Subject: Low-profile servo for thin wings

We sell radio gear for model aircraft under our own brand and have it made under contract. Owners of fast sport models and gliders need a strong servo for wings too thin for a standard one. Please design a low-profile digital servo, 20,000 a year.

It drops into our customers' existing rails: a 41 x 20.5 mm cut-out, with four screws on 48 x 10 mm centres through rubber grommets that need 4.4 mm holes. From its underside to the tip of the output shaft there is 33 mm. The lead leaves at one end, low down, with 10 mm free beyond the case. Existing horns must fit: 25-tooth spline, 6 mm nominal, M3 centre screw.

At 7.4 V we want 0.78 N m at stall (8 kg on a 10 mm horn) and 750 degrees a second. It should hold 0.2 N m for as long as a flight lasts and travel 90 degrees each way. Mass is at most 55 g.

The receiver supplies 4.8 to 8.4 V and sends either pulses with neutral at 1,520 µs or our serial bus on the same wire. The lead is 300 mm long, with the usual three-way plug for 0.64 mm pins at 2.54 mm. People pull servos out by the lead, so it must take a 20 N tug.

Expect engine vibration, a hot wing in the sun and grass dust, but no immersion. Crashes strip gears, and our repair desk must be able to change them with hand tools, without touching the motor or any soldering.

We need it ex works for 32 dollars. The maker is a precision small-parts firm with turning, milling, gear cutting, presses, plastic and metal moulding, die casting, printing, heat treatment and electronics assembly, and it buys from the usual component, coating and casting suppliers.

---

**Torque, speed and the motor**

The horn load comes first. 0.78 N m on a 10 mm horn is 78 N sideways on the shaft, above its top bearing. 750°/s is 125 rpm. A 15 x 14 mm coreless motor gives 7.8 mN m at stall and 24,000 rpm free, drawing 2.7 A at 7.4 V, or 20 W. Without losses I need a ratio of 100. With about 91.5% per mesh and five meshes, 64% is left, so the ratio has to be about 157. The motor then turns at 125 x 157 = 19,600 rpm at full speed, which leaves 4,400 rpm for the drag of the train.

**Fitting the train into 33 mm**

The usual layout puts all the gears above the motor. With the motor upright 0.3 mm above a 1 mm floor, its face lies at z = 15.3 and the plate over it ends at 16.6. The output shaft needs 16.6 mm from the underside of its gear to its tip, for the teeth, the stop, a bearing and the spline. A final gear above the plate would start at about 16.9 and put the tip at 33.5 mm, over the limit. I therefore lay the final gear beside the motor, with its underside at 12.8, and the tip comes to 29.4.

That decides the number of meshes. With two gear pins on the centre plane, a four-mesh train needs its first wheel on the pin next to the output. The last pinion (3.5 mm radius) must stand beside the motor's tower (8.45 mm), so that pin is at least 12 mm from the motor. With a 10-tooth pinion of module 0.3, the wheel would be 21 mm across; a case for a 20.5 mm slot has about 17 inside. Five meshes avoid this. The first wheel runs on a rear pin only 6.45 mm from the motor, and the train steps back and forth between the two pins, 7.2 mm apart, down to the final gear. The ratios are 33:10, 36:12, 35:13, 26:10 and 34:15, together 157.

Lengthwise it is tight. The final gear's teeth reach 19.08 mm from the middle of the case, and the inside wall comes in to 19.24 beside them.

**Teeth, pins and bearings**

The first wheel sees 7.8 mN m / 1.5 mm = 5.2 N on a 1.0 mm face, about 55 MPa at the tooth root. That leaves acetal no margin, so it is brass. The fourth wheel sees 0.38 N m / 5.2 mm = 73 N on 2.0 mm of module 0.4, about 300 MPa, and is hardened 42CrMo4. The second and third wheels are the same steel, and all four compound pinions are case-hardened 16MnCr5.

I consider sintering or metal injection for each compound gear in one piece. Shrinkage scatter of 0.3% on a 10.9 mm wheel is 0.03 mm, and the slow meshes have only 0.016 mm of backlash. The teeth are therefore hobbed. A hob needs room to run out, so wheel and pinion are separate: the pinion's blank is turned down at one end and hobbed over its full length, and that end is pressed into matching notches in the wheel. The wheels are blanked from strip and broached, which suits 20,000 of each.

The final gear and output shaft are one piece of 7075-T6, about 3.5 g lighter than steel. Its teeth see 0.78 N m / 6.8 mm = 115 N on a 3.8 mm face, roughly 200 MPa. They are hard anodised against wear; the spline stays bright.

The output runs in two 6 x 10 x 2.5 ball bearings. One sits in the roof. The other sits inside the final gear, round a boss on the deck, which saves its own height. They are 9.4 mm apart. With the horn load 4.35 mm above the upper one, the lower one carries 36 N from the horn and about 111 N from the teeth, near 150 N when they add. Catalogue static ratings for this size are around 200 N.

The compound gears run greased on two hardened 1.99 mm pins. At stall the middle pin bends to about 330 MPa, acceptable for hardened 100Cr6, which yields above 1,500 MPa. Each pin stands in a brass bush, so that the plastic is loaded over a larger diameter.

**A plastic case that holds gear centres**

A milled aluminium case would carry the motor's heat away. It would also add about 8 g, taking the servo to 54 g of the 55 allowed, and two hollow halves milled 20,000 times do not fit a 32 dollar servo. I choose three mouldings in PBT-GF30, which takes up little water and so keeps its size. The price of that is heat, and the controller has to pay it: it allows stall for half a second, then folds back to 0.9 A, and further once the can passes 70 °C.

Moulded positions alone are too loose for these meshes. The shaft seats in each half are milled in one set-up with two 2.2 mm dowels on the deck, or with their sockets. The dowels have 0.004 mm of play; the deck's spigot only closes most of the upper seam. Four 2 x 20 screws from below clamp all three pieces and cut about 5 mm of thread in the upper case. Their heads sink into 1.2 mm recesses.

**Knowing the angle, and stopping**

A magnetic sensor would not wear, but a potentiometer costs less, and price decides. It hangs under the deck in line with the output, and a small acetal coupler turns its flatted shaft. It reads 220°, enough for the 200° between stops.

The stops are for a lost signal or a forced horn. A 2.5 mm steel pin through the output hub meets ribs under the roof at ±100°. At stall the pin lands with 0.78 N m / 6.1 mm, about 130 N, so each stop is a box of three 1.2 mm ribs. A running motor strikes harder, and the ribs have still to be worked out for that blow.

**Board and lead**

One 0.8 mm board lies under the potentiometer, trapped between ledges of the middle case and rests on the cover. It has 3.5 mm under it, down to an insulating film on the cover's floor. The motor and sensor wires have loops of slack, so the board is soldered beside the case and then seated. The lead passes through a soft sleeve with a flange inside the end wall, which passes a tug to the wall as long as the squeezed sleeve grips the wires. That grip is only 1 mm long, about 9 mm², so 20 N needs 2.2 MPa of friction, more than soft TPE squeezed by a fifth is likely to give.

**Putting it together and opening it again**

The middle case is the base. The middle pin and its bush go in first, then the motor from below with two screws, the rear bush and rear pin, and the potentiometer. The output shaft follows, then the fourth and third gears, the motor pinion, and the second and first gears. The upper case goes on, then the soldered board, the sleeve, the cover and the four screws.

A pressed motor pinion would need a puller and a clamp on the motor's shaft, and the repair desk must leave the motor alone. The motor is therefore bought with two flats on its shaft, and the pinion slides over them with 0.004 mm of play. It stands on the ends of the flats, and the roof, 0.15 mm above it, keeps it on. At stall each flat takes 7.8 mN m / 1.0 mm, about 8 N.

The third wheel lies under this pinion. Once the upper case and the two top gears are off, the pinion lifts off by hand and the third gear follows, 0.25 mm clear of the motor's shaft. The rear pin slides in its bush with 0.004 mm of play, so that a bent one can be changed. The upper bearing slides off the output shaft too.

**Check against the brief**

- Height: met, 29.4 mm of 33.
- Cut-out: met, 40.5 x 20 mm. The blends under the tabs pass 41 mm only in the last 0.3 mm, and the grommets must hold the tabs at least that far off the rail.
- Mounting and horn: met in size. Four 4.4 mm holes on 48 x 10; 25 teeth, 5.9 mm over the tips; M3, 5 mm deep. Existing horns have still to be tried on the teeth.
- Room for the lead: met for the sleeve, which reaches 7.3 mm beyond the case. The wires then have 2.7 mm to turn in, so the soft nose must bend with them. To be tested.
- Lead and plug: met, bought 300 mm long with the plug fitted.
- Stall torque and speed: 0.78 N m and 750°/s by calculation, with no margin if the train is less than 64% efficient. To be tested.
- Holding 0.2 N m: 0.9 A of 2.7 A gives 0.26 N m, but a hot wing will cut that. 0.2 N m takes about 0.7 A, or 1.3 W of heat. Whether the can then stays under 70 °C has to be worked out; if not, it needs a metal path out of the case. To be tested.
- Travel: met, ±90°, with stops 10° beyond.
- Mass: about 46 g estimated, to be weighed.
- Supply: at 8.4 V an unlimited stall would draw 3.1 A through a 3 A plug, so the controller caps the current at 2.7 A, the stall current at 7.4 V. To be tested, with both kinds of signal.
- 20 N tug, vibration and dust: to be tested. The wires first need a crimped stop behind the sleeve's flange, which isn't in the model yet. The motor screws have a locking patch. The upper seam overlaps except at the motor's end, the lower one only at the corners and rests, and the shaft leaves the roof with a 0.2 mm gap and no seal.
- Gear change: met in layout for the four compound gears, the output gear (together with its pressed-in parts) and the motor pinion, with the motor and the soldering left in place.
- Price: not costed. The moulded case, the potentiometer and plain pins instead of more ball bearings serve it.

Some weak spots stay open, and the buyer has yet to say how much play and wear is allowed. Free play at the horn is about 0.55° by estimate, which a demanding pilot will feel. The anodised coat adds no strength, so repeated stalls will mark the final gear first. Its flank pressure at stall must be worked out before release; a steel gear would add 3.5 g, which the 55 g allows. The fourth gear's bore is reamed to 2.00 mm, against 2.01 in the fast gears, to limit that play. The potentiometer's track will wear, and so will the bore of the motor pinion, which can work a little on its flats.

design.py (build123d, millimetres) builds the pieces and their assembly, and ends with product, the parts list, where each made piece names the folder of its shop programs. Its other words: bodies: what moves as one, the first standing still; joins: how the copies of a body hold; joints: a tree, each at 0 in the pose drawn; stops: copies that meet at the end of a range; couples: gears, screws, belts and cables; cables: drawn only; order: each copy with the way it comes from, and how far; show: about six seconds of the product at work; yearly: how many are made in a year; spec: the ratings, loads, sizes and flows of such a product; drives: what moves each axis; tools: tool points with their payload. Part 1 of 2:

FILE: design.py
"""Low-profile digital servo: coreless motor, five spur meshes on two pins, splined output in two ball bearings."""

import functools
import math
from typing import NamedTuple

from build123d import *


# Case: x toward the lead, z up from the underside
LENGTH, WIDTH, HEIGHT = 40.5, 20.0, 25.4
CORNER_R = 1.5
LOWER_SEAM, UPPER_SEAM = 4.1, 11.1
SEAM_BREAK = 0.1
DRAFT, CROWN_DRAFT = 0.6, 1.0  # degrees: all walls, and the walls above the tabs
WALL = 1.0  # floor and roof
ROOM_LENGTH, ROOM_WIDTH, ROOM_R = 38.6, 17.2, 0.5  # inside, at the seams
SPIGOT_PLAY = 0.1  # a side, at both seams
INSIDE_R = 0.3  # where the walls meet floor, deck and roof
LEAD_IN = 0.2  # mouths of seats and ends of spigots

# Case screws
SCREW_X, SCREW_Y = 18.15, 7.9
SCREW_D, SCREW_LENGTH, SCREW_HEAD_D, SCREW_HEAD_H = 2.0, 20.0, 3.7, 1.15
SCREW_CLEAR_D, SCREW_PILOT_D = 2.2, 1.75
PILOT_Z, PILOT_TOP = 15.5, 21.8
POST_R = 1.9  # corner posts round the screws

# Two dowels on the deck locate the upper case; they and their sockets are milled with the shafts' seats
DOWEL_X, DOWEL_Y, DOWEL_D, DOWEL_LENGTH = -1.4, 7.2, 2.2, 2.0
DOWEL_CORE_D, DOWEL_CORE_TOP, DOWEL_GAP = 1.9, 23.3, 0.15  # each socket is the mouth of a cored column, which stands clear of the deck

# Upper case
ROOF_LINE = [(-21, 23.0), (-15.5, 23.35), (-6.5, 24.55), (-1, 24.35), (4, 24.35), (9.5, 24.55), (21, 22.4)]  # x, z
ROOF_BLEND, ROOF_EDGE_R = 18.0, 0.6
PAD_X, PAD_LENGTH, PAD_R, PAD_SLOPE, PAD_FOOT = -11.8, 12.0, 1.0, 28.0, 22.8
PAD_WIDTH = 14.0
DOME_TOP_R, DOME_FOOT_R, DOME_FOOT, DOME_BLEND = 5.45, 7.7, 22.4, 2.0
PIP_TOP_D, PIP_FOOT_D, PIP_FOOT, PIP_TOP = 3.0, 4.8, 24.2, 25.1  # bosses over the gear pins
TAB_SPAN, TAB_Z, TAB_TOP, TAB_TAPER, TAB_ROOT_R, TAB_CHAMFER = 54.6, 16.4, 18.4, 2.0, 1.1, 1.0
TAB_WIDTH = 18.0
TAB_RUN_OUT = 12.0  # degrees at which the root blends run into the wall
MOUNT_X, MOUNT_Y, MOUNT_D, MOUNT_SLOT = 48.0, 10.0, 4.4, 2.6  # standard servo mount, 48 x 10, for rubber grommets
TAB_RIB_SPAN, TAB_RIB_TOP, TAB_RIB_TAPER = 51.6, 19.1, 18.0
TAB_RIB_WIDTH, TAB_RIB_R = 1.4, 0.5
SEAT_WALL = 0.9  # round the upper bearing
STOP_RIB, STOP_RIB_R, STOP_RIB_Z = 1.2, 5.25, 18.7  # each stop is a cored box of three ribs, for 130 N at stall

# Middle case
DECK_Z, DECK_THICKNESS, BOSS_FOOT_R = 12.3, 1.6, 4.4  # the lower bearing's boss runs out into the deck
TOWER_TOP, TOWER_R, REAR_BOSS_D = 16.6, 8.45, 6.2
MOTOR_PLAY, PILOT_PLAY = 0.1, 0.03  # a side round the can; across the pilots of motor and sensor
TOWER_END_X = -15.9  # the tower is open toward the end wall, and stops short of the corner posts
BUSH_BOSS_D, BUSH_BOSS_Z = 7.2, 9.4
RIB, RIB_Z, LEDGE = 0.8, 9.7, 0.8
LEDGE_X = (2.2, 14.0)
SENSOR_BOSS_D, SENSOR_BOSS_TOP = 3.2, 15.6

# Bottom cover
RECESS_X, RECESS_DEPTH = 15.7, 1.2
RECESS_Y, RECESS_R = 5.8, 2.8  # the floor steps up over each recess at its full thickness
COVER_EDGE_R = 0.3
COVER_POST_R = 2.75
REST_LENGTH = 2.0
NOTCH_WIDTH, NOTCH_HEIGHT = 5.0, 2.6  # for the sleeve

# Cable sleeve: from x, to x, width, height
SLEEVE_Z = 2.8
SLEEVE_FLANGE = (17.7, 19.25, 8.6, 3.3)  # inside the case: it takes a pull on the lead
SLEEVE_NECK = (19.25, 20.3, 5.3, 3.0)  # the notch squeezes its wall by a fifth, onto the wires
SLEEVE_SHOULDER = (20.3, 21.2, 7.2, 3.3)
SLEEVE_GROOVE = (21.2, 21.7, 6.4, 2.7)
SLEEVE_COLLAR = (21.7, 22.9, 7.2, 3.8)
SLEEVE_NOSE = (22.9, 27.5, 5.6, 3.0)
SLEEVE_TAPER, SLEEVE_R, COLLAR_EDGE_R = 3.0, 0.7, 0.25
WIRE_D = 1.2
WIRE_PLAY = 0.1  # in the sleeve, until the notch squeezes it
MOTOR_WIRE_D, SENSOR_WIRE_D = 0.9, 0.5
SENSOR_LOOP_X, SENSOR_LOOP_R = -0.4, 1.5  # slack in all five wires, so that the board is soldered outside the case
MOTOR_LOOP_X, MOTOR_LOOP_Y, MOTOR_LOOP_R = 4.0, 3.7, 2.8

OUTPUT_X, TIP_Z, SPLINE_Z = 12.0, 29.4, 25.8
TRAVEL, OVERTRAVEL = 90, 10  # degrees each way that the controller allows, and on from there to the stops; it brakes in 4
SPLINE_TEETH, SPLINE_D, SPLINE_ROOT_D, SPLINE_CHAMFER = 25, 5.9, 5.3, 0.25
NECK_D, NECK_Z = 5.4, 25.0
HORN_THREAD, HORN_PITCH, HORN_DEPTH, HORN_DRILL_DEPTH = 3.0, 0.5, 5.0, 6.2  # M3 horn screw
HUB_D, HUB_TOP, SHOULDER_D, SHOULDER_Z = 8.0, 21.6, 6.9, 21.9  # with 0.1 of end play under the upper bearing
STOP_PIN_D, STOP_PIN_HOLE_D, STOP_PIN_LENGTH, STOP_PIN_REACH, STOP_PIN_Z = 2.5, 2.48, 10.0, 6.9, 19.7
COUPLER_LENGTH, COUPLER_WIDTH, COUPLER_HEIGHT = 5.4, 3.2, 2.4
COUPLER_PRESS = 0.04  # on its round ends only
COUPLER_WALL, COUPLER_SLOT, COUPLER_GRIP = 0.8, 3.4, 0.02  # its sides stand free of the pocket and spring lightly on the sensor's flats


class Bearing(NamedTuple):
    bore: float
    outside: float
    width: float
    z: float  # its underside in the servo

    @property
    def top(self):
        return self.z + self.width


UPPER_BEARING = Bearing(6.0, 10.0, 2.5, 22.0)  # MR106
LOWER_BEARING = UPPER_BEARING._replace(z=12.6)
RING_LAND, RING_RELIEF = 0.5, 0.1  # a shoulder bears on one ring only
SEAT_PRESS, RING_PRESS = 0.04, 0.01  # the upper case and the output gear on their bearings
SNUG = 0.004  # play of both inner rings, both dowels, the rear pin and the motor pinion, so that the gearbox opens by hand


class Gear(NamedTuple):
    """Involute teeth, 2.25 modules deep, with one tooth on +x; backlash is what each is cut thin by."""

    module: float
    teeth: int
    shift: float
    backlash: float
    pressure_angle: float = 20.0

    @property
    def tip_d(self):
        return self.module * (self.teeth + 2 + 2 * self.shift)

    @property
    def root_d(self):
        return self.module * (self.teeth - 2.5 + 2 * self.shift)

    @property
    def base_d(self):
        return self.module * self.teeth * math.cos(math.radians(self.pressure_angle))

    def half_tooth(self, d):
        """Degrees from a tooth's middle to its flank, on the diameter d."""
        alpha, local = math.radians(self.pressure_angle), math.acos(min(self.base_d / d, 1))
        thickness = self.module * (math.pi / 2 + 2 * self.shift * math.tan(alpha)) - self.backlash
        return math.degrees(thickness / (self.module * self.teeth) + math.tan(alpha) - alpha - math.tan(local) + local)


class Mesh(NamedTuple):
    """A pinion and the wheel that it drives; z, face and coat are the wheel's, and backlash is what the coat leaves."""

    module: float
    pinion_teeth: int
    wheel_teeth: int
    shift: float
    z: float
    face: float
    backlash: float
    coat: float = 0.0

    @property
    def pinion(self):
        return Gear(self.module, self.pinion_teeth, self.shift, self.backlash / 2)

    @property
    def wheel(self):
        growth = self.coat / math.cos(math.radians(self.pinion.pressure_angle))  # half of the coat grows outward, on both flanks
        return Gear(self.module, self.wheel_teeth, -self.shift, self.backlash / 2 + growth)

    @property
    def centres(self):
        return self.module * (self.pinion_teeth + self.wheel_teeth) / 2

    @property
    def ratio(self):
        return self.wheel_teeth / self.pinion_teeth

    @property
    def top(self):
        return self.z + self.face


class CompoundGear(NamedTuple):
    """The wheel of one mesh, pressed onto the turned-down teeth of the next mesh's pinion."""

    driven: Mesh
    drives: Mesh
    bottom: float  # of the pinion, in the servo
    seat_d: float
    bore_d: float  # of the wheel, between its notches: clear of the pinion's root fillets
    pin_hole_d: float  # of the pinion, reamed

    @property
    def top(self):
        return self.driven.top


# Gear train, 157 : 1; it steps down from under the pad to the final gear beside the motor
# The fast meshes run free and the slow ones close; wheels that overlap stay 0.15 apart at the ends of their float
FIRST_MESH = Mesh(0.3, 10, 33, 0.4, 22.05, 1.0, 0.04)
SECOND_MESH = Mesh(0.3, 12, 36, 0.35, 20.95, 0.8, 0.03)
THIRD_MESH = Mesh(0.3, 13, 35, 0.35, 19.2, 1.4, 0.02)
FOURTH_MESH = Mesh(0.4, 10, 26, 0.4, 16.9, 2.0, 0.016)
FINAL_MESH = Mesh(0.4, 15, 34, 0.3, 12.8, 3.8, 0.016, coat=0.025)  # hard anodised
MIDDLE_X = OUTPUT_X - FINAL_MESH.centres
REAR_X = MIDDLE_X - FOURTH_MESH.centres
MOTOR_X = REAR_X - FIRST_MESH.centres
END_PLAY = 0.05
BUSH_TOP, REAR_THRUST_Z, THRUST_D = 12.7, 16.75, 3.4
ROOF_SEATS = [(MIDDLE_X, SECOND_MESH.top + END_PLAY), (REAR_X, FIRST_MESH.top + END_PLAY)]  # x of each pin, z of the thrust face over its gears
PIN_HOLE_D, FREE_HOLE_D = 2.0, 2.01  # reamed: in the bushes and the fourth gear, and in the thin pinions of the three fast gears
FIRST_GEAR = CompoundGear(FIRST_MESH, SECOND_MESH, THIRD_MESH.top + END_PLAY, 3.9, 3.4, FREE_HOLE_D)
SECOND_GEAR = CompoundGear(SECOND_MESH, THIRD_MESH, FOURTH_MESH.top + END_PLAY, 4.2, 3.7, FREE_HOLE_D)
THIRD_GEAR = CompoundGear(THIRD_MESH, FOURTH_MESH, REAR_THRUST_Z + END_PLAY, 4.3, 3.8, FREE_HOLE_D)
FOURTH_GEAR = CompoundGear(FOURTH_MESH, FINAL_MESH, BUSH_TOP + END_PLAY, 6.3, 5.7, PIN_HOLE_D)

# Gear pins, their bushes, and small sizes of the gears
SERRATION_PRESS, SERRATION_TIP_GAP = 0.02, 0.05  # a side fit: tight across each tooth and clear over its tip, which spares the pinion's bore
EDGE = 0.1  # chamfer of turned edges
PIN_D, MIDDLE_FOOT_D = 1.99, 2.02  # the middle pin's foot is pressed into its bush, tight over the whole of H7; both tops stand without play in the roof
REAR_FOOT_D = PIN_HOLE_D - SNUG  # the rear pin draws out by hand, so that a bent one can be changed
PIN_HOLE_TOP, PIN_TOP, PIN_POINT = 24.4, 24.3, 0.15
BUSH_D, REAR_BUSH_D, REAR_SEAT_DEPTH = 4.0, 3.4, 2.0  # their reamed seats; the rear one runs on past the motor's face, for the reamer's lead
BUSH_FLANGE_D, BUSH_PRESS, REAR_BUSH_PRESS = 4.8, 0.018, 0.016  # the middle pin swells its bush, which adds to that press

# Coreless motor
MOTOR_D, MOTOR_LENGTH, MOTOR_FACE_Z = 15.0, 14.0, 15.3
MOTOR_CAP_D, MOTOR_CAP_H, MOTOR_NOSE_D, MOTOR_NOSE_H = 14.2, 1.4, 5.0, 1.2
MOTOR_SHAFT_D, MOTOR_SHAFT_LENGTH = 1.5, 8.0
MOTOR_SCREW_Y, MOTOR_SCREW_D, MOTOR_SCREW_LENGTH, MOTOR_SCREW_CLEAR_D, MOTOR_THREAD_DEPTH = 5.0, 1.6, 3.0, 1.8, 2.6
MOTOR_TAG_R, MOTOR_TAG_ANGLE, MOTOR_TAG_Z, MOTOR_TAG_WIDTH = 8.2, 35.0, 2.0, 1.2
MOTOR_EDGE_R, TAG_THICKNESS, UNIT_PLAY = 0.3, 0.3, 0.02
MOTOR_FLATS, MOTOR_FLAT_LENGTH, MOTOR_FLAT_PLAY = 1.1, 2.0, 0.02  # the motor pinion slides over two flats and stands on their ends
MOTOR_PINION_FACE = 2.95  # up to 0.15 under the roof, which keeps it on the shaft
MOTOR_PINION_Z = MOTOR_FACE_Z + MOTOR_SHAFT_LENGTH - MOTOR_FLAT_LENGTH

# Potentiometer, under the deck
SENSOR_Z = DECK_Z - DECK_THICKNESS
SENSOR_SIDE, SENSOR_HEIGHT, SENSOR_FLANGE, SENSOR_R = 11.0, 4.0, 0.8, 2.0
SENSOR_BUSH_D, SENSOR_BUSH_H = 3.2, 3.0
SENSOR_SHAFT_D, SENSOR_SHAFT_LENGTH, SENSOR_FLATS, SENSOR_FLAT_LENGTH = 2.5, 6.7, 1.4, 2.5
SENSOR_EAR_X, SENSOR_EAR_Y, SENSOR_EAR_R = -7.0, 5.8, 1.55  # from its axis
SENSOR_SCREW_D, SENSOR_SCREW_LENGTH, SENSOR_PILOT_D, SENSOR_CLEAR_D = 1.6, 5.0, 1.3, 1.8
SENSOR_TAG_X, SENSOR_TAG_PITCH, SENSOR_TAG_Z, SENSOR_TAG_WIDTH = -6.4, 2.0, 7.2, 0.9

# Control board and the film under it
BOARD_Z, BOARD_THICKNESS, BOARD_START, BOARD_PLAY = 4.7, 0.8, -3.7, 0.15
LEAD_PADS = [(14.0, -2.4), (14.0, 0.0), (14.0, 2.4)]  # ground, supply, signal
MOTOR_PADS = [(-1.4, -5.6), (-1.4, 5.6)]
SENSOR_PADS = [(3.6, lane * SENSOR_TAG_PITCH) for lane in (-1, 0, 1)]  # ground, wiper, 3.3 V
LEAD_HOLE_D, MOTOR_HOLE_D, BOARD_R = 1.0, 0.8, 0.5
FILM_X, FILM_LENGTH, FILM_WIDTH, FILM_THICKNESS, FILM_R = 5.6, 18.0, 15.0, 0.2, 1.5

PLUG_X = 58.0
PLUG_LENGTH, PLUG_WIDTH, PLUG_HEIGHT, PLUG_PITCH, PLUG_CHAMFER = 14.0, 7.9, 2.6, 2.54, 0.4
PLUG_KEY = (10.0, 1.2, 0.7)
PLUG_MOUTH, PLUG_MOUTH_DEPTH, PLUG_SOCKET, PLUG_SOCKET_DEPTH = 1.8, 3.0, 0.9, 6.0
PLUG_WINDOW_X, PLUG_WINDOW = 9.0, (3.5, 1.5, 0.4)

BASE = (Align.CENTER, Align.CENTER, Align.MIN)
HANG = (Align.CENTER, Align.CENTER, Align.MAX)
SCREW_PLACES = [(sx * SCREW_X, sy * SCREW_Y) for sx in (-1, 1) for sy in (-1, 1)]
DOWEL_PLACES = [(DOWEL_X, sy * DOWEL_Y) for sy in (-1, 1)]
MOTOR_SCREW_PLACES = [(MOTOR_X, sy * MOTOR_SCREW_Y) for sy in (-1, 1)]
SENSOR_SCREW_PLACES = [(OUTPUT_X + SENSOR_EAR_X, sy * SENSOR_EAR_Y) for sy in (-1, 1)]
COUPLER_Z = LOWER_BEARING.top + 2 * RING_RELIEF


def polar(r, degrees):
    return r * math.cos(math.radians(degrees)), r * math.sin(math.radians(degrees))


def slope(height, degrees=DRAFT):
    return height * math.tan(math.radians(degrees))


def facing_up(z, x=0.0):
    return Plane((x, 0, z), x_dir=(1, 0, 0), z_dir=(0, 0, 1))


def facing_down(z, x=0.0):
    return Plane((x, 0, z), x_dir=(1, 0, 0), z_dir=(0, 0, -1))


def half_section(points, x=0.0):
    """A face through (radius, z) points, to revolve about the upright at x."""
    with BuildSketch(Plane.XZ) as section:
        with BuildLine():
            Polyline([(x + r, z) for r, z in points], close=True)
        make_face()
    return section.sketch


def upright(x, y=0.0):
    return Axis((x, y, 0), (0, 0, 1))


def case_outline(plane):
    with BuildSketch(plane) as outline:
        RectangleRounded(LENGTH, WIDTH, CORNER_R)
    return outline.sketch


def room_outline(plane, inset=0.0, post_r=POST_R):
    """The inside of the case in plan, between the four corner posts."""
    with BuildSketch(plane) as outline:
        Rectangle(ROOM_LENGTH - 2 * inset, ROOM_WIDTH - 2 * inset)
        with GridLocations(2 * (SCREW_X + post_r), 2 * (SCREW_Y + post_r), 2, 2):
            RectangleRounded(4 * post_r + 2 * inset, 4 * post_r + 2 * inset, post_r + inset, mode=Mode.SUBTRACT)
        if inset < ROOM_R:
            ends, sides = outline.vertices().group_by(Axis.X), outline.vertices().group_by(Axis.Y)
            fillet(ends[0] + ends[-1] + sides[0] + sides[-1], ROOM_R)
    return outline.sketch


def room_block(start, end, inset=0.0, post_r=POST_R, rounded=False):
    """That outline as a solid, which narrows by the draft from the height start toward end, and may be rounded there."""
    plane = facing_up(start) if end > start else facing_down(start)
    with BuildPart() as block:
        extrude(room_outline(plane, inset, post_r), amount=abs(end - start))
        draft(block.faces() - block.faces().filter_by(Axis.Z), plane, DRAFT)
        if rounded:
            fillet(block.faces().sort_by(Axis(plane.origin, plane.z_dir))[-1].edges(), INSIDE_R)
    return block.part


def above_roof(drop=0.0):
    """In side view, all that lies above the roof's line."""
    line = [(x, z - drop) for x, z in ROOF_LINE]
    with BuildSketch(Plane.XZ) as sky:
        with BuildLine():
            FilletPolyline(line, radius=ROOF_BLEND)
            Polyline(line[-1], (line[-1][0], TIP_Z), (line[0][0], TIP_Z), line[0])
        make_face()
    return sky.sketch


def roof_edges(body):
    """Where the faces of that line meet the walls."""
    roof = body.faces().filter_by_position(Axis.Z, min(z for _, z in ROOF_LINE) - WALL, HEIGHT)
    return [edge for edge in roof.edges() if sum(edge in face.edges() for face in roof) == 1]


def pad_outline(z, inset=0.0):
    spread = slope(HEIGHT - z, PAD_SLOPE) - inset
    with BuildSketch(facing_up(z, PAD_X)) as outline:
        RectangleRounded(PAD_LENGTH + 2 * spread, PAD_WIDTH + 2 * spread, PAD_R + slope(HEIGHT - z, PAD_SLOPE))
    return outline.sketch


def tabs():
    """Both mounting tabs, with their root blends, slotted holes and ribs."""
    tip, wall = TAB_SPAN / 2, LENGTH / 2
    under, buried = TAB_Z - slope(tip - wall, TAB_TAPER), wall - slope(TAB_TOP - TAB_Z, TAB_RUN_OUT)
    below, above = (buried, under - (TAB_TOP - TAB_Z)), (buried, TAB_TOP + (TAB_TOP - TAB_Z))
    with BuildPart() as pair:
        with BuildSketch(Plane.XZ):
            with BuildLine():
                FilletPolyline(below, (wall, under), (tip, TAB_Z), radius=TAB_ROOT_R)
                Line((tip, TAB_Z), (tip, TAB_TOP))
                FilletPolyline((tip, TAB_TOP), (wall - slope(TAB_TOP - TAB_Z, CROWN_DRAFT), TAB_TOP), above, radius=TAB_ROOT_R)
                Line(above, below)
            make_face()
        extrude(amount=TAB_WIDTH / 2, both=True)
        chamfer(pair.edges().filter_by(Axis.Z).group_by(Axis.X)[-1], TAB_CHAMFER)
        with BuildSketch(facing_up(UPPER_SEAM)):
            with Locations(*[(MOUNT_X / 2, sy * MOUNT_Y / 2) for sy in (-1, 1)]):
                Circle(MOUNT_D / 2)
                Rectangle(MOUNT_D, MOUNT_SLOT, align=(Align.MIN, Align.CENTER))
        extrude(amount=HEIGHT, mode=Mode.SUBTRACT)
        with BuildSketch(facing_up(TAB_TOP, buried - TAB_RIB_R)):
            RectangleRounded(TAB_RIB_SPAN / 2 - buried + TAB_RIB_R, TAB_RIB_WIDTH, TAB_RIB_R, align=(Align.MIN, Align.CENTER))
        extrude(amount=TAB_RIB_TOP - TAB_TOP, taper=TAB_RIB_TAPER)
        mirror(about=Plane.YZ)
    return pair.part


def upper_skin():
    """The upper case as one solid: walls, roof, pad, output dome, pin bosses and tabs."""
    with BuildPart() as skin:
        extrude(case_outline(facing_up(TAB_Z)), amount=HEIGHT - TAB_Z, taper=CROWN_DRAFT)
        extrude(above_roof(), amount=WIDTH, both=True, mode=Mode.SUBTRACT)
        fillet(roof_edges(skin), ROOF_EDGE_R)
        extrude(case_outline(facing_down(TAB_Z)), amount=TAB_Z - UPPER_SEAM, taper=DRAFT)
        chamfer(skin.edges().group_by(Axis.Z)[0], SEAM_BREAK)
        extrude(pad_outline(PAD_FOOT), amount=HEIGHT - PAD_FOOT, taper=PAD_SLOPE)
        fillet(skin.edges().group_by(Axis.Z)[-1], LEAD_IN)
        with BuildSketch(Plane.XZ):
            with BuildLine():
                dome = [(OUTPUT_X, HEIGHT), (OUTPUT_X + DOME_TOP_R, HEIGHT), (OUTPUT_X + DOME_FOOT_R, DOME_FOOT)]
                FilletPolyline(dome, radius=DOME_BLEND)
                Polyline(dome[-1], (OUTPUT_X, DOME_FOOT), dome[0])
            make_face()
        revolve(axis=upright(OUTPUT_X))
        with Locations((MIDDLE_X, 0, PIP_FOOT), (REAR_X, 0, PIP_FOOT)):
            Cone(PIP_FOOT_D / 2, PIP_TOP_D / 2, PIP_TOP - PIP_FOOT, align=BASE)
        add(tabs())
    return skin.part


def pad_room():
    """The hollow under the pad, which leaves the corner posts whole."""
    with BuildPart() as room:
        extrude(pad_outline(PAD_FOOT - WALL, 1.5 * WALL), amount=HEIGHT - PAD_FOOT, taper=PAD_SLOPE)
        add(room_block(UPPER_SEAM, HEIGHT, ROOM_R), mode=Mode.INTERSECT)
    return room.part


def stop_ribs():
    """Both stops, each square to the stop pin where it lands."""
    face = STOP_PIN_D / 2 + slope(STOP_PIN_Z - STOP_RIB_Z)
    with BuildPart() as ribs:
        with BuildSketch(facing_up(STOP_RIB_Z, OUTPUT_X).rotated((0, 0, TRAVEL + OVERTRAVEL))):
            with Locations((STOP_RIB_R, face)):
                Rectangle(WIDTH / 2, 3 * STOP_RIB, align=(Align.MIN, Align.MIN))
            with Locations((STOP_RIB_R + STOP_RIB, face + STOP_RIB)):
                Rectangle(WIDTH / 2, STOP_RIB, align=(Align.MIN, Align.MIN), mode=Mode.SUBTRACT)
        extrude(amount=HEIGHT - STOP_RIB_Z, taper=-DRAFT)
        mirror(about=Plane.XZ)
    return ribs.part


def gear_room():
    """The hollow of the upper case, round the bearing seat, the thrust rings, the dowels' columns and the stop ribs."""
    with BuildPart() as room:
        add(room_block(UPPER_SEAM, HEIGHT))
        extrude(above_roof(WALL), amount=WIDTH, both=True, mode=Mode.SUBTRACT)
        fillet(roof_edges(room), INSIDE_R)
        add(pad_room())
        with Locations((OUTPUT_X, 0, UPPER_BEARING.z)):
            seat_r = UPPER_BEARING.outside / 2 + SEAT_WALL
            Cone(seat_r, seat_r + LEAD_IN, UPPER_BEARING.width, align=BASE, mode=Mode.SUBTRACT)
        for x, z in ROOF_SEATS:
            with Locations((x, 0, z)):
                Cone(THRUST_D / 2, THRUST_D / 2 + EDGE, PIP_TOP - z, align=BASE, mode=Mode.SUBTRACT)
        with BuildSketch(facing_up(DECK_Z + DOWEL_GAP, DOWEL_X)):
            with GridLocations(0, 2 * (DOWEL_Y + POST_R), 1, 2):
                SlotOverall(4 * POST_R, 2 * POST_R, rotation=90)
        extrude(amount=HEIGHT - DECK_Z, taper=-DRAFT, mode=Mode.SUBTRACT)
        add(stop_ribs(), mode=Mode.SUBTRACT)
    return room.part


@functools.cache
def make_upper_case():
    bearing, seat_r = UPPER_BEARING, (UPPER_BEARING.outside - SEAT_PRESS) / 2
    with BuildPart() as case:
        add(upper_skin())
        add(gear_room(), mode=Mode.SUBTRACT)
        # bearing seat, relief over the inner ring, and the shaft's way out
        revolve(half_section([(0, bearing.z - WALL), (seat_r + LEAD_IN, bearing.z - WALL), (seat_r + LEAD_IN, bearing.z), (seat_r, bearing.z + LEAD_IN),
                              (seat_r, bearing.top), (seat_r - RING_LAND, bearing.top), (seat_r - RING_LAND, bearing.top + RING_RELIEF),
                              (bearing.bore / 2 + LEAD_IN, bearing.top + RING_RELIEF), (bearing.bore / 2 + LEAD_IN, HEIGHT), (0, HEIGHT)], OUTPUT_X),
                axis=upright(OUTPUT_X), mode=Mode.SUBTRACT)
        # seats of the gear pins
        for x, z in ROOF_SEATS:
            with Locations((x, 0, z)):
                Cylinder(PIN_D / 2, PIN_HOLE_TOP - z, align=BASE, mode=Mode.SUBTRACT)
                Cone(PIN_D / 2 + EDGE, PIN_D / 2, EDGE, align=BASE, mode=Mode.SUBTRACT)
        # sockets of the dowels, and the cores of their columns
        with Locations(*[(x, y, DECK_Z + DOWEL_GAP) for x, y in DOWEL_PLACES]):
            cored = DOWEL_CORE_TOP - DECK_Z - DOWEL_GAP
            Cone(DOWEL_CORE_D / 2, DOWEL_CORE_D / 2 - slope(cored), cored, align=BASE, mode=Mode.SUBTRACT)
            Cylinder(DOWEL_D / 2, DOWEL_LENGTH, align=BASE, mode=Mode.SUBTRACT)
            Cone(DOWEL_D / 2 + LEAD_IN, DOWEL_D / 2, LEAD_IN, align=BASE, mode=Mode.SUBTRACT)
        # stepped pilot holes of the case screws
        for d, bottom, top in ((SCREW_CLEAR_D, UPPER_SEAM, PILOT_Z), (SCREW_PILOT_D, PILOT_Z, PILOT_TOP)):
            with Locations(*[(x, y, bottom) for x, y in SCREW_PLACES]):
                Cone(d / 2, d / 2 - slope(top - bottom), top - bottom, align=BASE, mode=Mode.SUBTRACT)
    return case.part


def motor_room():
    """The hollow of the middle case: board room, sensor room under the deck, and the motor's pocket."""
    with BuildPart() as room:
        add(room_block(LOWER_SEAM, UPPER_SEAM - WALL, rounded=True))
        add(room_block(UPPER_SEAM - WALL, SENSOR_Z, WALL + SPIGOT_PLAY))
        with Locations((MOTOR_X, 0, MOTOR_FACE_Z)):
            depth, top_r = MOTOR_FACE_Z - BUSH_BOSS_Z, MOTOR_D / 2 + MOTOR_PLAY
            Cone(top_r + slope(depth), top_r, depth, align=HANG)
        # boss of the pin bush, tied to both walls by a rib
        with Locations((MIDDLE_X, 0, BUSH_BOSS_Z)):
            Cone(BUSH_BOSS_D / 2, BUSH_BOSS_D / 2 + EDGE, DECK_Z - BUSH_BOSS_Z, align=BASE, mode=Mode.SUBTRACT)
        with Locations((MIDDLE_X, 0, RIB_Z)):
            Box(RIB, WIDTH, DECK_Z - RIB_Z, align=BASE, mode=Mode.SUBTRACT)
        # ledges that trap the board from above
        with BuildSketch(facing_up(BOARD_Z + BOARD_THICKNESS + BOARD_PLAY)):
            with Locations(*[(x, sy * ROOM_WIDTH / 2) for x in LEDGE_X for sy in (-1, 1)]):
                Rectangle(WALL, 2 * LEDGE)
        extrude(amount=UPPER_SEAM - BOARD_Z - WALL, taper=-DRAFT, mode=Mode.SUBTRACT)
    return room.part


def deck():
    """The deck, which is the spigot of the upper case, and on it the motor tower with the boss of the rear bush."""
    with BuildPart() as top:
        add(room_block(UPPER_SEAM, DECK_Z, SPIGOT_PLAY))
        chamfer(top.edges().group_by(Axis.Z)[-1], LEAD_IN)
        for x, r in ((MOTOR_X, TOWER_R), (REAR_X, REAR_BOSS_D / 2)):
            top_r = r - slope(TOWER_TOP - UPPER_SEAM)
            revolve(half_section([(0, UPPER_SEAM), (r, UPPER_SEAM), (top_r, TOWER_TOP - LEAD_IN), (top_r - LEAD_IN, TOWER_TOP), (0, TOWER_TOP)], x), axis=upright(x))
        split(bisect_by=Plane((TOWER_END_X, 0, UPPER_SEAM), z_dir=(1, 0, -slope(1))))
    return top.part


def dowel():
    with BuildPart() as peg:
        Cylinder((DOWEL_D - SNUG) / 2, DOWEL_LENGTH, align=BASE)
        chamfer(peg.edges().group_by(Axis.Z)[-1], LEAD_IN)
    return peg.part


@functools.cache
def make_middle_case():
    bearing, boss_r = LOWER_BEARING, (LOWER_BEARING.bore - SNUG) / 2
    with BuildPart() as case:
        extrude(case_outline(facing_up(LOWER_SEAM)), amount=UPPER_SEAM - LOWER_SEAM, taper=DRAFT)
        chamfer(case.edges().group_by(Axis.Z)[0] + case.edges().group_by(Axis.Z)[-1], SEAM_BREAK)
        add(deck())
        # boss of the lower bearing, round the sensor's bush
        revolve(half_section([(0, DECK_Z), (BOSS_FOOT_R, DECK_Z), (boss_r + RING_LAND, bearing.z), (boss_r, bearing.z),
                              (boss_r, bearing.top - LEAD_IN), (boss_r - LEAD_IN, bearing.top), (0, bearing.top)], OUTPUT_X), axis=upright(OUTPUT_X))
        with Locations(*[(x, y, DECK_Z) for x, y in DOWEL_PLACES]):
            add(dowel())
        with Locations(*[(x, y, DECK_Z) for x, y in SENSOR_SCREW_PLACES]):
            Cone(SENSOR_BOSS_D / 2 + EDGE, SENSOR_BOSS_D / 2, SENSOR_BOSS_TOP - DECK_Z, align=BASE)
        add(motor_room(), mode=Mode.SUBTRACT)
        with Locations((OUTPUT_X, 0, bearing.top)):
            Hole((SENSOR_BUSH_D + PILOT_PLAY) / 2, bearing.top - SENSOR_Z)
        with Locations(*[(x, y, SENSOR_Z) for x, y in SENSOR_SCREW_PLACES]):
            Cylinder(SENSOR_PILOT_D / 2, SENSOR_BOSS_TOP - SENSOR_Z, align=BASE, mode=Mode.SUBTRACT)
        with Locations((MIDDLE_X, 0, DECK_Z)):
            CounterSinkHole(BUSH_D / 2, BUSH_D / 2 + EDGE, DECK_Z - BUSH_BOSS_Z, 90)
        with Locations((REAR_X, 0, TOWER_TOP)):
            CounterSinkHole(REAR_BUSH_D / 2, REAR_BUSH_D / 2 + EDGE, REAR_SEAT_DEPTH, 90)
        with Locations((MOTOR_X, 0, TOWER_TOP)):
            Hole((MOTOR_NOSE_D + PILOT_PLAY) / 2, 2 * WALL)
        with Locations(*[(x, y, TOWER_TOP) for x, y in MOTOR_SCREW_PLACES]):
            Hole(MOTOR_SCREW_CLEAR_D / 2, 2 * WALL)
        with Locations(*[(x, y, UPPER_SEAM) for x, y in SCREW_PLACES]):
            Hole(SCREW_CLEAR_D / 2, UPPER_SEAM)
    return case.part


def recesses(grown=0.0):
    """The four open corners for the screw heads."""
    with BuildPart() as corners:
        with BuildSketch():
            with Locations((RECESS_X - grown, RECESS_Y - grown)):
                RectangleRounded(WIDTH / 2, WIDTH / 2, RECESS_R + grown, align=(Align.MIN, Align.MIN))
        extrude(amount=RECESS_DEPTH + grown)
        draft(corners.faces() - corners.faces().filter_by(Axis.Z), Plane.XY, CROWN_DRAFT)
        mirror(about=Plane.XZ)
        mirror(about=Plane.YZ)
    return corners.part


def cover_room():
    """The hollow of the cover, one wall away from the recesses."""
    with BuildPart() as room:
        add(room_block(LOWER_SEAM, WALL, post_r=COVER_POST_R, rounded=True))
        add(recesses(WALL), mode=Mode.SUBTRACT)
    return room.part


def sleeve_notch():
    with BuildPart() as notch:
        with BuildSketch(Plane.YZ.offset(SCREW_X)):
            with Locations((0, SLEEVE_Z - NOTCH_HEIGHT / 2)):
                RectangleRounded(NOTCH_WIDTH, 2 * NOTCH_HEIGHT, SLEEVE_R, align=(Align.CENTER, Align.MIN))
        extrude(amount=SLEEVE_NECK[1] - SCREW_X)
    return notch.part


@functools.cache
def make_bottom_cover():
    with BuildPart() as cover:
        extrude(case_outline(facing_down(LOWER_SEAM)), amount=LOWER_SEAM, taper=DRAFT)
        fillet(cover.edges().group_by(Axis.Z)[0], COVER_EDGE_R)
        chamfer(cover.edges().group_by(Axis.Z)[-1], SEAM_BREAK)
        add(cover_room(), mode=Mode.SUBTRACT)
        # lips on the corner posts enter the middle case; two of them and the two rests carry the board
        with BuildSketch(facing_up(LOWER_SEAM)):
            with GridLocations(2 * (SCREW_X + COVER_POST_R), 2 * (SCREW_Y + COVER_POST_R), 2, 2):
                RectangleRounded(4 * COVER_POST_R, 4 * COVER_POST_R, COVER_POST_R)
            add(room_outline(Plane.XY, SPIGOT_PLAY), mode=Mode.INTERSECT)
        extrude(amount=BOARD_Z - LOWER_SEAM)
        with Locations(*[(LEDGE_X[0], sy * (ROOM_WIDTH / 2 - SPIGOT_PLAY - LEDGE / 2), WALL) for sy in (-1, 1)]):
            Box(REST_LENGTH, LEDGE, BOARD_Z - WALL, align=BASE)
        with Locations(*[(LEDGE_X[0], sy * ROOM_WIDTH / 2, WALL) for sy in (-1, 1)]):
            Box(REST_LENGTH, LEDGE, LOWER_SEAM - WALL, align=BASE)
        add(recesses(), mode=Mode.SUBTRACT)
        with Locations(*[(x, y, LOWER_SEAM) for x, y in SCREW_PLACES]):
            Hole(SCREW_CLEAR_D / 2, LOWER_SEAM)
        add(sleeve_notch(), mode=Mode.SUBTRACT)
    return cover.part


def wire_way():
    """The slot through the sleeve for the three wires, with a lead-in at the nose."""
    with BuildPart() as way:
        with BuildSketch(Plane.YZ.offset(SLEEVE_FLANGE[0])):
            SlotOverall(3 * WIRE_D + WIRE_PLAY, WIRE_D + WIRE_PLAY)
        extrude(amount=SLEEVE_NOSE[1] - LEAD_IN - SLEEVE_FLANGE[0])
        extrude(way.faces().sort_by(Axis.X)[-1], amount=LEAD_IN, taper=-30)
    return way.part


@functools.cache
def make_cable_sleeve():
    with BuildPart() as sleeve:
        for step in (SLEEVE_COLLAR, SLEEVE_FLANGE, SLEEVE_NECK, SLEEVE_SHOULDER, SLEEVE_GROOVE, SLEEVE_NOSE):
            start, end, width, height = step
            with BuildSketch(Plane.YZ.offset(start)):
                RectangleRounded(width, height, SLEEVE_R)
            extrude(amount=end - start, taper=SLEEVE_TAPER if step is SLEEVE_NOSE else 0)
            if step is SLEEVE_COLLAR:
                fillet(sleeve.faces().filter_by(Axis.X).edges(), COLLAR_EDGE_R)
        add(wire_way(), mode=Mode.SUBTRACT)
    return sleeve.part


def tooth_outline(gear, z=0.0):
    """A whole gear in plan: involute flanks, radial below the base circle."""
    pitch, start_d = 360 / gear.teeth, max(gear.base_d, gear.root_d)
    flank = [start_d + (gear.tip_d - start_d) * (k / 5) ** 1.5 for k in range(6)]
    root_r, foot = gear.root_d / 2, gear.half_tooth(start_d)
    with BuildSketch(facing_up(z)) as outline:
        with BuildLine():
            for middle in (k * pitch for k in range(gear.teeth)):
                rising, falling = ([polar(d / 2, middle + side * gear.half_tooth(d)) for d in flank] for side in (-1, 1))
                Spline(rising)
                ThreePointArc(rising[-1], polar(gear.tip_d / 2, middle), falling[-1])
                Spline(falling)
                ThreePointArc(polar(root_r, middle + foot), polar(root_r, middle + pitch / 2), polar(root_r, middle + pitch - foot))
                if start_d > gear.root_d:
                    Line(polar(root_r, middle - foot), rising[0])
                    Line(polar(root_r, middle + foot), falling[0])
        make_face()
    return outline.sketch


def serration(gear):
    """The hole in a compound gear's wheel: a notch for each turned-down tooth of its pinion, in that tooth's own form."""
    pinion = gear.drives.pinion
    with BuildSketch() as hole:
        add(tooth_outline(pinion._replace(backlash=pinion.backlash + SERRATION_PRESS)))
        # flat floors over the tips, and flat lands between the notches
        RegularPolygon(gear.seat_d / 2 + SERRATION_TIP_GAP, pinion.teeth, major_radius=False, rotation=180 / pinion.teeth, mode=Mode.INTERSECT)
        RegularPolygon(gear.bore_d / 2, pinion.teeth, major_radius=False)
    return hole.sketch


def pinion_profile(gear):
    """Outside of a compound gear's pinion, (radius, z) from its underside up: teeth, and seat of the wheel."""
    tip_r, seat_r = gear.drives.pinion.tip_d / 2, gear.seat_d / 2
    shoulder, top = gear.driven.z - gear.bottom, gear.top - gear.bottom
    return [(tip_r - EDGE, 0), (tip_r, EDGE), (tip_r, shoulder), (seat_r, shoulder), (seat_r, top - EDGE), (seat_r - EDGE, top)]


def disc_profile(d, height):
    return [(d / 2 - EDGE, 0), (d / 2, EDGE), (d / 2, height - EDGE), (d / 2 - EDGE, height)]


def bore_profile(d, height):
    """A through bore with both mouths broken, (radius, z) from the top down."""
    return [(d / 2 + EDGE, height), (d / 2, height - EDGE), (d / 2, EDGE), (d / 2 + EDGE, 0)]


def tooth_gaps(gear, z, height):
    """What the hob takes out of a blank."""
    with BuildPart() as gaps:
        with Locations((0, 0, z)):
            Cylinder(gear.tip_d / 2 + 1, height, align=BASE)
        extrude(tooth_outline(gear, z), amount=height, mode=Mode.SUBTRACT)
    return gaps.part


def compound_pinion(gear):
    height = gear.top - gear.bottom
    with BuildPart() as pinion:
        revolve(half_section(pinion_profile(gear) + bore_profile(gear.pin_hole_d, height)), axis=Axis.Z)
        extrude(tooth_outline(gear.drives.pinion), amount=height, mode=Mode.INTERSECT)
    return pinion.part


def compound_wheel(gear):
    with BuildPart() as wheel:
        extrude(tooth_outline(gear.driven.wheel), amount=gear.driven.face)
        extrude(serration(gear), amount=gear.driven.face, dir=(0, 0, 1), mode=Mode.SUBTRACT)
    return wheel.part


def make_first_wheel():
    return compound_wheel(FIRST_GEAR)


def make_first_pinion():
    return compound_pinion(FIRST_GEAR)


def make_second_wheel():
    return compound_wheel(SECOND_GEAR)


def make_second_pinion():
    return compound_pinion(SECOND_GEAR)


def make_third_wheel():
    return compound_wheel(THIRD_GEAR)


def make_third_pinion():
    return compound_pinion(THIRD_GEAR)


def make_fourth_wheel():
    return compound_wheel(FOURTH_GEAR)


def make_fourth_pinion():
    return compound_pinion(FOURTH_GEAR)


def make_motor_pinion():
    with BuildPart() as pinion:
        revolve(half_section([(0, 0), *disc_profile(FIRST_MESH.pinion.tip_d, MOTOR_PINION_FACE), (0, MOTOR_PINION_FACE)]), axis=Axis.Z)
        extrude(tooth_outline(FIRST_MESH.pinion), amount=MOTOR_PINION_FACE, mode=Mode.INTERSECT)
        with BuildSketch():
            Circle((MOTOR_SHAFT_D + SNUG) / 2)
            Rectangle(2 * MOTOR_SHAFT_D, MOTOR_FLATS + MOTOR_FLAT_PLAY, mode=Mode.INTERSECT)
        extrude(amount=MOTOR_PINION_FACE, mode=Mode.SUBTRACT)
    return pinion.part


def output_profile():
    """Outside of the output gear, (radius, z) from its underside up: final gear, hub, bearing shoulder, journal, neck and spline."""
    gear_r, journal_r, spline_r = FINAL_MESH.wheel.tip_d / 2, (UPPER_BEARING.bore - SNUG) / 2, SPLINE_D / 2
    profile = [(gear_r - LEAD_IN, FINAL_MESH.z), (gear_r, FINAL_MESH.z + LEAD_IN), (gear_r, FINAL_MESH.top - LEAD_IN), (gear_r - LEAD_IN, FINAL_MESH.top),
               (HUB_D / 2, FINAL_MESH.top), (HUB_D / 2, HUB_TOP - LEAD_IN), (HUB_D / 2 - LEAD_IN, HUB_TOP), (SHOULDER_D / 2, HUB_TOP), (SHOULDER_D / 2, SHOULDER_Z),
               (journal_r, SHOULDER_Z), (journal_r, NECK_Z - EDGE), (journal_r - EDGE, NECK_Z), (NECK_D / 2, NECK_Z), (NECK_D / 2, SPLINE_Z),
               (spline_r, SPLINE_Z), (spline_r, TIP_Z - SPLINE_CHAMFER), (spline_r - SPLINE_CHAMFER, TIP_Z)]
    return [(r, z - FINAL_MESH.z) for r, z in profile]


def output_recess():
    """Seat of the lower bearing in the output gear, (radius, z) from the floor to the mouth."""
    seat_r, depth, floor = (LOWER_BEARING.outside - RING_PRESS) / 2, LOWER_BEARING.top - FINAL_MESH.z, COUPLER_Z - FINAL_MESH.z
    return [(seat_r - RING_LAND, floor), (seat_r - RING_LAND, depth), (seat_r, depth), (seat_r, LEAD_IN), (seat_r + LEAD_IN, 0)]


def make_output_gear():
    top, floor = TIP_Z - FINAL_MESH.z, COUPLER_Z - FINAL_MESH.z
    with BuildPart() as gear:
        revolve(half_section([*output_profile(), (0, top), (0, floor), *output_recess()]), axis=Axis.Z)
        add(tooth_gaps(FINAL_MESH.wheel, 0, FINAL_MESH.face), mode=Mode.SUBTRACT)
        with BuildSketch(facing_up(SPLINE_Z - FINAL_MESH.z)):
            with PolarLocations(SPLINE_ROOT_D / 2, SPLINE_TEETH):
                flank = (SPLINE_D - SPLINE_ROOT_D) / 2 + END_PLAY
                Polygon((0, 0), (flank, -flank), (flank, flank), align=None)  # grooves of 90 degrees
        extrude(amount=TIP_Z - SPLINE_Z, mode=Mode.SUBTRACT)
        with Locations((0, 0, top)):
            CounterSinkHole(HORN_THREAD / 2, HORN_THREAD / 2 + LEAD_IN, HORN_DEPTH, 90)
            Hole((HORN_THREAD - HORN_PITCH) / 2, HORN_DRILL_DEPTH)
        with BuildSketch(facing_up(floor)):
            SlotOverall(COUPLER_LENGTH, COUPLER_WIDTH)
        extrude(amount=COUPLER_HEIGHT, mode=Mode.SUBTRACT)
        with Locations(Plane((0, 0, STOP_PIN_Z - FINAL_MESH.z), z_dir=(1, 0, 0))):
            Cylinder(STOP_PIN_HOLE_D / 2, 2 * HUB_D, mode=Mode.SUBTRACT)
    return gear.part


def make_sensor_coupler():
    with BuildPart() as coupler:
        with BuildSketch():
            SlotOverall(COUPLER_LENGTH + COUPLER_PRESS, COUPLER_WIDTH)
        extrude(amount=COUPLER_HEIGHT)
        chamfer(coupler.edges().group_by(Axis.Z)[-1], LEAD_IN)
        Box(2 * COUPLER_LENGTH, SENSOR_FLATS - COUPLER_GRIP + 2 * COUPLER_WALL, COUPLER_HEIGHT, align=BASE, mode=Mode.INTERSECT)
        with BuildSketch():
            Rectangle(COUPLER_SLOT, SENSOR_FLATS - COUPLER_GRIP)
        extrude(amount=COUPLER_HEIGHT, mode=Mode.SUBTRACT)
        chamfer(coupler.faces().sort_by(Axis.Z)[0].inner_wires()[0].edges(), EDGE)
    return coupler.part


def bush_profile():
    r, flange, top = (BUSH_D + BUSH_PRESS) / 2, DECK_Z - BUSH_BOSS_Z, BUSH_TOP - BUSH_BOSS_Z
    return [(r - EDGE, 0), (r, LEAD_IN), (r, flange), (BUSH_FLANGE_D / 2, flange), (BUSH_FLANGE_D / 2, top)]


def make_pin_bush():
    with BuildPart() as bush:
        revolve(half_section(bush_profile() + bore_profile(PIN_HOLE_D, BUSH_TOP - BUSH_BOSS_Z)), axis=Axis.Z)
    return bush.part


def rear_bush_profile():
    return disc_profile(REAR_BUSH_D + REAR_BUSH_PRESS, REAR_THRUST_Z - MOTOR_FACE_Z)


def make_rear_bush():
    with BuildPart() as bush:
        revolve(half_section(rear_bush_profile() + bore_profile(PIN_HOLE_D, REAR_THRUST_Z - MOTOR_FACE_Z)), axis=Axis.Z)
    return bush.part


def pin_profile(bottom, bush_top, foot_d):
    """Outside of a gear pin, (radius, z) from its underside up: pointed foot, and the length that the gears run on."""
    foot_r, r, foot, length = foot_d / 2, PIN_D / 2, bush_top - bottom, PIN_TOP - bottom
    return [(foot_r - PIN_POINT, 0), (foot_r, PIN_POINT), (foot_r, foot - EDGE), (r, foot), (r, length - PIN_POINT), (r - PIN_POINT, length)]


def gear_pin(bottom, bush_top, foot_d):
    with BuildPart() as pin:
        revolve(half_section([(0, 0), *pin_profile(bottom, bush_top, foot_d), (0, PIN_TOP - bottom)]), axis=Axis.Z)
    return pin.part


def make_middle_pin():
    return gear_pin(BUSH_BOSS_Z, BUSH_TOP, MIDDLE_FOOT_D)


def make_rear_pin():
    return gear_pin(MOTOR_FACE_Z, REAR_THRUST_Z, REAR_FOOT_D)


def make_stop_pin():
    with BuildPart() as pin:
        Cylinder(STOP_PIN_D / 2, STOP_PIN_LENGTH, align=BASE)
        chamfer(pin.edges().filter_by(GeomType.CIRCLE), LEAD_IN)
    return pin.part


def board_outline():
    """Corners of the board, (x, y, radius), notched round two posts."""
    end, side = ROOM_LENGTH / 2 - BOARD_PLAY, ROOM_WIDTH / 2 - BOARD_PLAY
    post_x, post_y = SCREW_X - POST_R - BOARD_PLAY, SCREW_Y - POST_R - BOARD_PLAY
    half = [(BOARD_START, -side, BOARD_R), (post_x, -side, BOARD_R), (post_x, -post_y, POST_R), (end, -post_y, BOARD_R)]
    return half + [(x, -y, r) for x, y, r in reversed(half)]


def make_control_board():
    with BuildPart() as board:
        with BuildSketch() as plan:
            Polygon(*[(x, y) for x, y, _ in board_outline()], align=None)
            for x, y, r in board_outline():
                fillet(plan.vertices().sort_by_distance((x, y, 0))[0], r)
            with Locations(*LEAD_PADS):
                Circle(LEAD_HOLE_D / 2, mode=Mode.SUBTRACT)
            with Locations(*MOTOR_PADS):
                Circle(MOTOR_HOLE_D / 2, mode=Mode.SUBTRACT)
        extrude(amount=BOARD_THICKNESS)
    return board.part


def make_insulating_pad():
    with BuildPart() as pad:
        with BuildSketch():
            RectangleRounded(FILM_LENGTH, FILM_WIDTH, FILM_R)
        extrude(amount=FILM_THICKNESS)
    return pad.part

def make_motor():
    """Can, end cap and solder tags; the mounting face lies on z = 0."""
    with BuildPart() as motor:
        Cylinder(MOTOR_D / 2, MOTOR_LENGTH - MOTOR_CAP_H, align=HANG)
        fillet(motor.edges().group_by(Axis.Z)[-1], MOTOR_EDGE_R)
        Cylinder(MOTOR_CAP_D / 2, MOTOR_LENGTH, align=HANG)
        Cylinder(MOTOR_NOSE_D / 2, MOTOR_NOSE_H, align=BASE)
        chamfer(motor.edges().group_by(Axis.Z)[-1], LEAD_IN)
        with Locations(*[Location((0, 0, MOTOR_TAG_Z - MOTOR_FACE_Z), (0, 0, side * MOTOR_TAG_ANGLE)) for side in (-1, 1)]):
            Box(MOTOR_TAG_R, MOTOR_TAG_WIDTH, TAG_THICKNESS, align=(Align.MIN, Align.CENTER, Align.CENTER))
        with Locations((0, -MOTOR_SCREW_Y), (0, MOTOR_SCREW_Y)):
            Cylinder(MOTOR_SCREW_D / 2, MOTOR_THREAD_DEPTH, align=HANG, mode=Mode.SUBTRACT)
        with Locations((0, 0, MOTOR_NOSE_H)):
            Hole(MOTOR_SHAFT_D / 2 + UNIT_PLAY, MOTOR_LENGTH + MOTOR_NOSE_H)
    return motor.part


def make_motor_rotor():
    with BuildPart() as rotor:
        with Locations((0, 0, MOTOR_SHAFT_LENGTH)):
            Cylinder(MOTOR_SHAFT_D / 2, MOTOR_SHAFT_LENGTH + MOTOR_LENGTH - LEAD_IN, align=HANG)
        chamfer(rotor.edges().filter_by(GeomType.CIRCLE), EDGE)
        with Locations((0, 0, MOTOR_SHAFT_LENGTH)):
            with GridLocations(0, MOTOR_FLATS + MOTOR_SHAFT_D, 1, 2):
                Box(MOTOR_SHAFT_D, MOTOR_SHAFT_D, MOTOR_FLAT_LENGTH, align=HANG, mode=Mode.SUBTRACT)
    return rotor.part


def make_potentiometer():
    """Body, flange with two ears, pilot bush and three tags; the mounting face lies on z = 0."""
    with BuildPart() as body:
        with BuildSketch():
            RectangleRounded(SENSOR_SIDE, SENSOR_SIDE, SENSOR_R)
        extrude(amount=-SENSOR_HEIGHT)
        with BuildSketch():
            for side in (-1, 1):
                SlotCenterPoint((SENSOR_EAR_X / 2, side * SENSOR_EAR_Y / 2), (SENSOR_EAR_X, side * SENSOR_EAR_Y), 2 * SENSOR_EAR_R)
            with Locations((SENSOR_EAR_X, -SENSOR_EAR_Y), (SENSOR_EAR_X, SENSOR_EAR_Y)):
                Circle(SENSOR_CLEAR_D / 2, mode=Mode.SUBTRACT)
        extrude(amount=-SENSOR_FLANGE)
        Cylinder(SENSOR_BUSH_D / 2, SENSOR_BUSH_H, align=BASE)
        chamfer(body.edges().group_by(Axis.Z)[-1], LEAD_IN)
        with Locations((SENSOR_TAG_X, 0, SENSOR_TAG_Z - SENSOR_Z)):
            with GridLocations(0, SENSOR_TAG_PITCH, 1, 3):
                Box(SENSOR_TAG_PITCH, SENSOR_TAG_WIDTH, TAG_THICKNESS, align=(Align.MIN, Align.CENTER, Align.CENTER))
        with Locations((0, 0, SENSOR_BUSH_H)):
            Hole(SENSOR_SHAFT_D / 2 + UNIT_PLAY, SENSOR_BUSH_H + SENSOR_HEIGHT - WALL)
    return body.part


def make_potentiometer_shaft():
    with BuildPart() as shaft:
        with Locations((0, 0, SENSOR_SHAFT_LENGTH)):
            Cylinder(SENSOR_SHAFT_D / 2, SENSOR_SHAFT_LENGTH + SENSOR_HEIGHT - WALL - END_PLAY, align=HANG)
            chamfer(shaft.edges().group_by(Axis.Z)[-1], LEAD_IN)
            with GridLocations(0, SENSOR_FLATS + SENSOR_SHAFT_D, 1, 2):
                Box(SENSOR_SHAFT_D, SENSOR_SHAFT_D, SENSOR_FLAT_LENGTH, align=HANG, mode=Mode.SUBTRACT)
    return shaft.part


def bearing_ring(bearing, outer):
    """The inner ring, or the outer ring with the balls and cage."""
    parting = bearing.bore / 2 + 0.35 * (bearing.outside - bearing.bore) / 2
    inside, outside = (parting + UNIT_PLAY, bearing.outside / 2) if outer else (bearing.bore / 2, parting)
    with BuildPart() as ring:
        Cylinder(outside, bearing.width, align=BASE)
        Cylinder(inside, bearing.width, align=BASE, mode=Mode.SUBTRACT)
        chamfer(ring.edges().filter_by(GeomType.CIRCLE).group_by(SortBy.RADIUS)[-1 if outer else 0], EDGE)
    return ring.part


def make_bearing_inner():
    return bearing_ring(UPPER_BEARING, outer=False)


def make_bearing_outer():
    return bearing_ring(UPPER_BEARING, outer=True)


def pan_screw(d, length, head_d, head_h, point):
    """A cross-recessed pan head screw; the head bears on z = 0 and the shank points down."""
    with BuildPart() as screw:
        with BuildSketch(Plane.XZ):
            with BuildLine():
                rim, crown = (head_d / 2, 0.45 * head_h), (0.22 * head_d, head_h)
                Polyline(crown, (0, head_h), (0, -length), (0.3 * d, -length), (d / 2, point - length), (d / 2, 0), (head_d / 2, 0), rim)
                RadiusArc(rim, crown, -0.5 * head_d)
            make_face()
        revolve(axis=Axis.Z)
        for turn in (0, 90):
            with BuildSketch(facing_down(head_h)):
                Rectangle(0.55 * head_d, 0.16 * head_d, rotation=turn)
            extrude(amount=0.7 * head_h, taper=10, mode=Mode.SUBTRACT)
    return screw.part


def make_case_screw():
    return pan_screw(SCREW_D, SCREW_LENGTH, SCREW_HEAD_D, SCREW_HEAD_H, 0.5)


def make_motor_screw():
    return pan_screw(MOTOR_SCREW_D, MOTOR_SCREW_LENGTH, 3.2, 1.3, 0.2)


def make_sensor_screw():
    return pan_screw(SENSOR_SCREW_D, SENSOR_SCREW_LENGTH, 3.0, 1.3, 1.3)


def make_plug():
    """The wires enter at x = 0; the sockets open toward +x."""
    with BuildPart() as plug:
        Box(PLUG_LENGTH, PLUG_WIDTH, PLUG_HEIGHT, align=(Align.MIN, Align.CENTER, Align.MIN))
        chamfer(plug.edges().filter_by(Axis.X).group_by(Axis.Z)[0], PLUG_CHAMFER)
        # polarising rib on the signal side
        with Locations((PLUG_LENGTH, PLUG_WIDTH / 2, PLUG_HEIGHT)):
            Box(*PLUG_KEY, align=(Align.MAX, Align.MIN, Align.MAX))
        for x, side, depth in ((0, PLUG_MOUTH, PLUG_MOUTH_DEPTH), (PLUG_LENGTH, PLUG_SOCKET, -PLUG_SOCKET_DEPTH)):
            with BuildSketch(Plane.YZ.offset(x)):
                with Locations((0, PLUG_HEIGHT / 2)):
                    with GridLocations(PLUG_PITCH, 0, 3, 1):
                        Rectangle(side, side)
            extrude(amount=depth, mode=Mode.SUBTRACT)
        # windows of the contacts' latches
        with Locations((PLUG_WINDOW_X, 0, PLUG_HEIGHT)):
            with GridLocations(0, PLUG_PITCH, 1, 3):
                Box(*PLUG_WINDOW, align=HANG, mode=Mode.SUBTRACT)
    return plug.part


def pinion_turn(mesh, wheel_turn, toward):
    """How far a pinion is turned to mesh with its wheel; toward is the direction from the wheel to the pinion."""
    return (toward + 180 + (180 - mesh.wheel_teeth * (wheel_turn - toward)) / mesh.pinion_teeth) % (360 / mesh.pinion_teeth)


FOURTH_TURN = pinion_turn(FINAL_MESH, 0, 180)
THIRD_TURN = pinion_turn(FOURTH_MESH, FOURTH_TURN, 180)
SECOND_TURN = pinion_turn(THIRD_MESH, THIRD_TURN, 0)
FIRST_TURN = pinion_turn(SECOND_MESH, SECOND_TURN, 180)
MOTOR_TURN = pinion_turn(FIRST_MESH, FIRST_TURN, 180)

if __name__ == "__main__":
    case_screw, motor_screw, sensor_screw = make_case_screw(), make_motor_screw(), make_sensor_screw()
    bearing_inner, bearing_outer = make_bearing_inner(), make_bearing_outer()
    assembly = Compound(children=[
        Location((0, 0, 0)) * make_middle_case(),  # Middle case-1
        Location((0, 0, 0)) * make_upper_case(),  # Upper case-1
        Location((0, 0, 0)) * make_bottom_cover(),  # Bottom cover-1
        *[Location((x, y, RECESS_DEPTH), (180, 0, 0)) * case_screw for x, y in SCREW_PLACES],  # Case screw
        Location((0, 0, SLEEVE_Z)) * make_cable_sleeve(),  # Cable sleeve-1
        Location((PLUG_X, 0, 0)) * make_plug(),  # Plug-1
        Location((0, 0, BOARD_Z)) * make_control_board(),  # Control board-1
        Location((FILM_X, 0, WALL)) * make_insulating_pad(),  # Insulating pad-1
        Location((MOTOR_X, 0, MOTOR_FACE_Z)) * make_motor(),  # Motor-1
        Location((MOTOR_X, 0, MOTOR_FACE_Z), (0, 0, MOTOR_TURN)) * make_motor_rotor(),  # Motor rotor-1
        *[Location((x, y, TOWER_TOP)) * motor_screw for x, y in MOTOR_SCREW_PLACES],  # Motor screw
        Location((MOTOR_X, 0, MOTOR_PINION_Z), (0, 0, MOTOR_TURN)) * make_motor_pinion(),  # Motor pinion-1
        Location((OUTPUT_X, 0, SENSOR_Z)) * make_potentiometer(),  # Potentiometer-1
        Location((OUTPUT_X, 0, SENSOR_Z)) * make_potentiometer_shaft(),  # Potentiometer shaft-1
        *[Location((x, y, SENSOR_Z - SENSOR_FLANGE), (180, 0, 0)) * sensor_screw for x, y in SENSOR_SCREW_PLACES],  # Sensor screw
        Location((MIDDLE_X, 0, BUSH_BOSS_Z)) * make_pin_bush(),  # Pin bush-1
        Location((MIDDLE_X, 0, BUSH_BOSS_Z)) * make_middle_pin(),  # Middle pin-1
        Location((REAR_X, 0, MOTOR_FACE_Z)) * make_rear_bush(),  # Rear bush-1
        Location((REAR_X, 0, MOTOR_FACE_Z)) * make_rear_pin(),  # Rear pin-1
        Location((REAR_X, 0, FIRST_MESH.z), (0, 0, FIRST_TURN)) * make_first_wheel(),  # First wheel-1
        Location((REAR_X, 0, FIRST_GEAR.bottom), (0, 0, FIRST_TURN)) * make_first_pinion(),  # First pinion-1
        Location((MIDDLE_X, 0, SECOND_MESH.z), (0, 0, SECOND_TURN)) * make_second_wheel(),  # Second wheel-1
        Location((MIDDLE_X, 0, SECOND_GEAR.bottom), (0, 0, SECOND_TURN)) * make_second_pinion(),  # Second pinion-1
        Location((REAR_X, 0, THIRD_MESH.z), (0, 0, THIRD_TURN)) * make_third_wheel(),  # Third wheel-1
        Location((REAR_X, 0, THIRD_GEAR.bottom), (0, 0, THIRD_TURN)) * make_third_pinion(),  # Third pinion-1
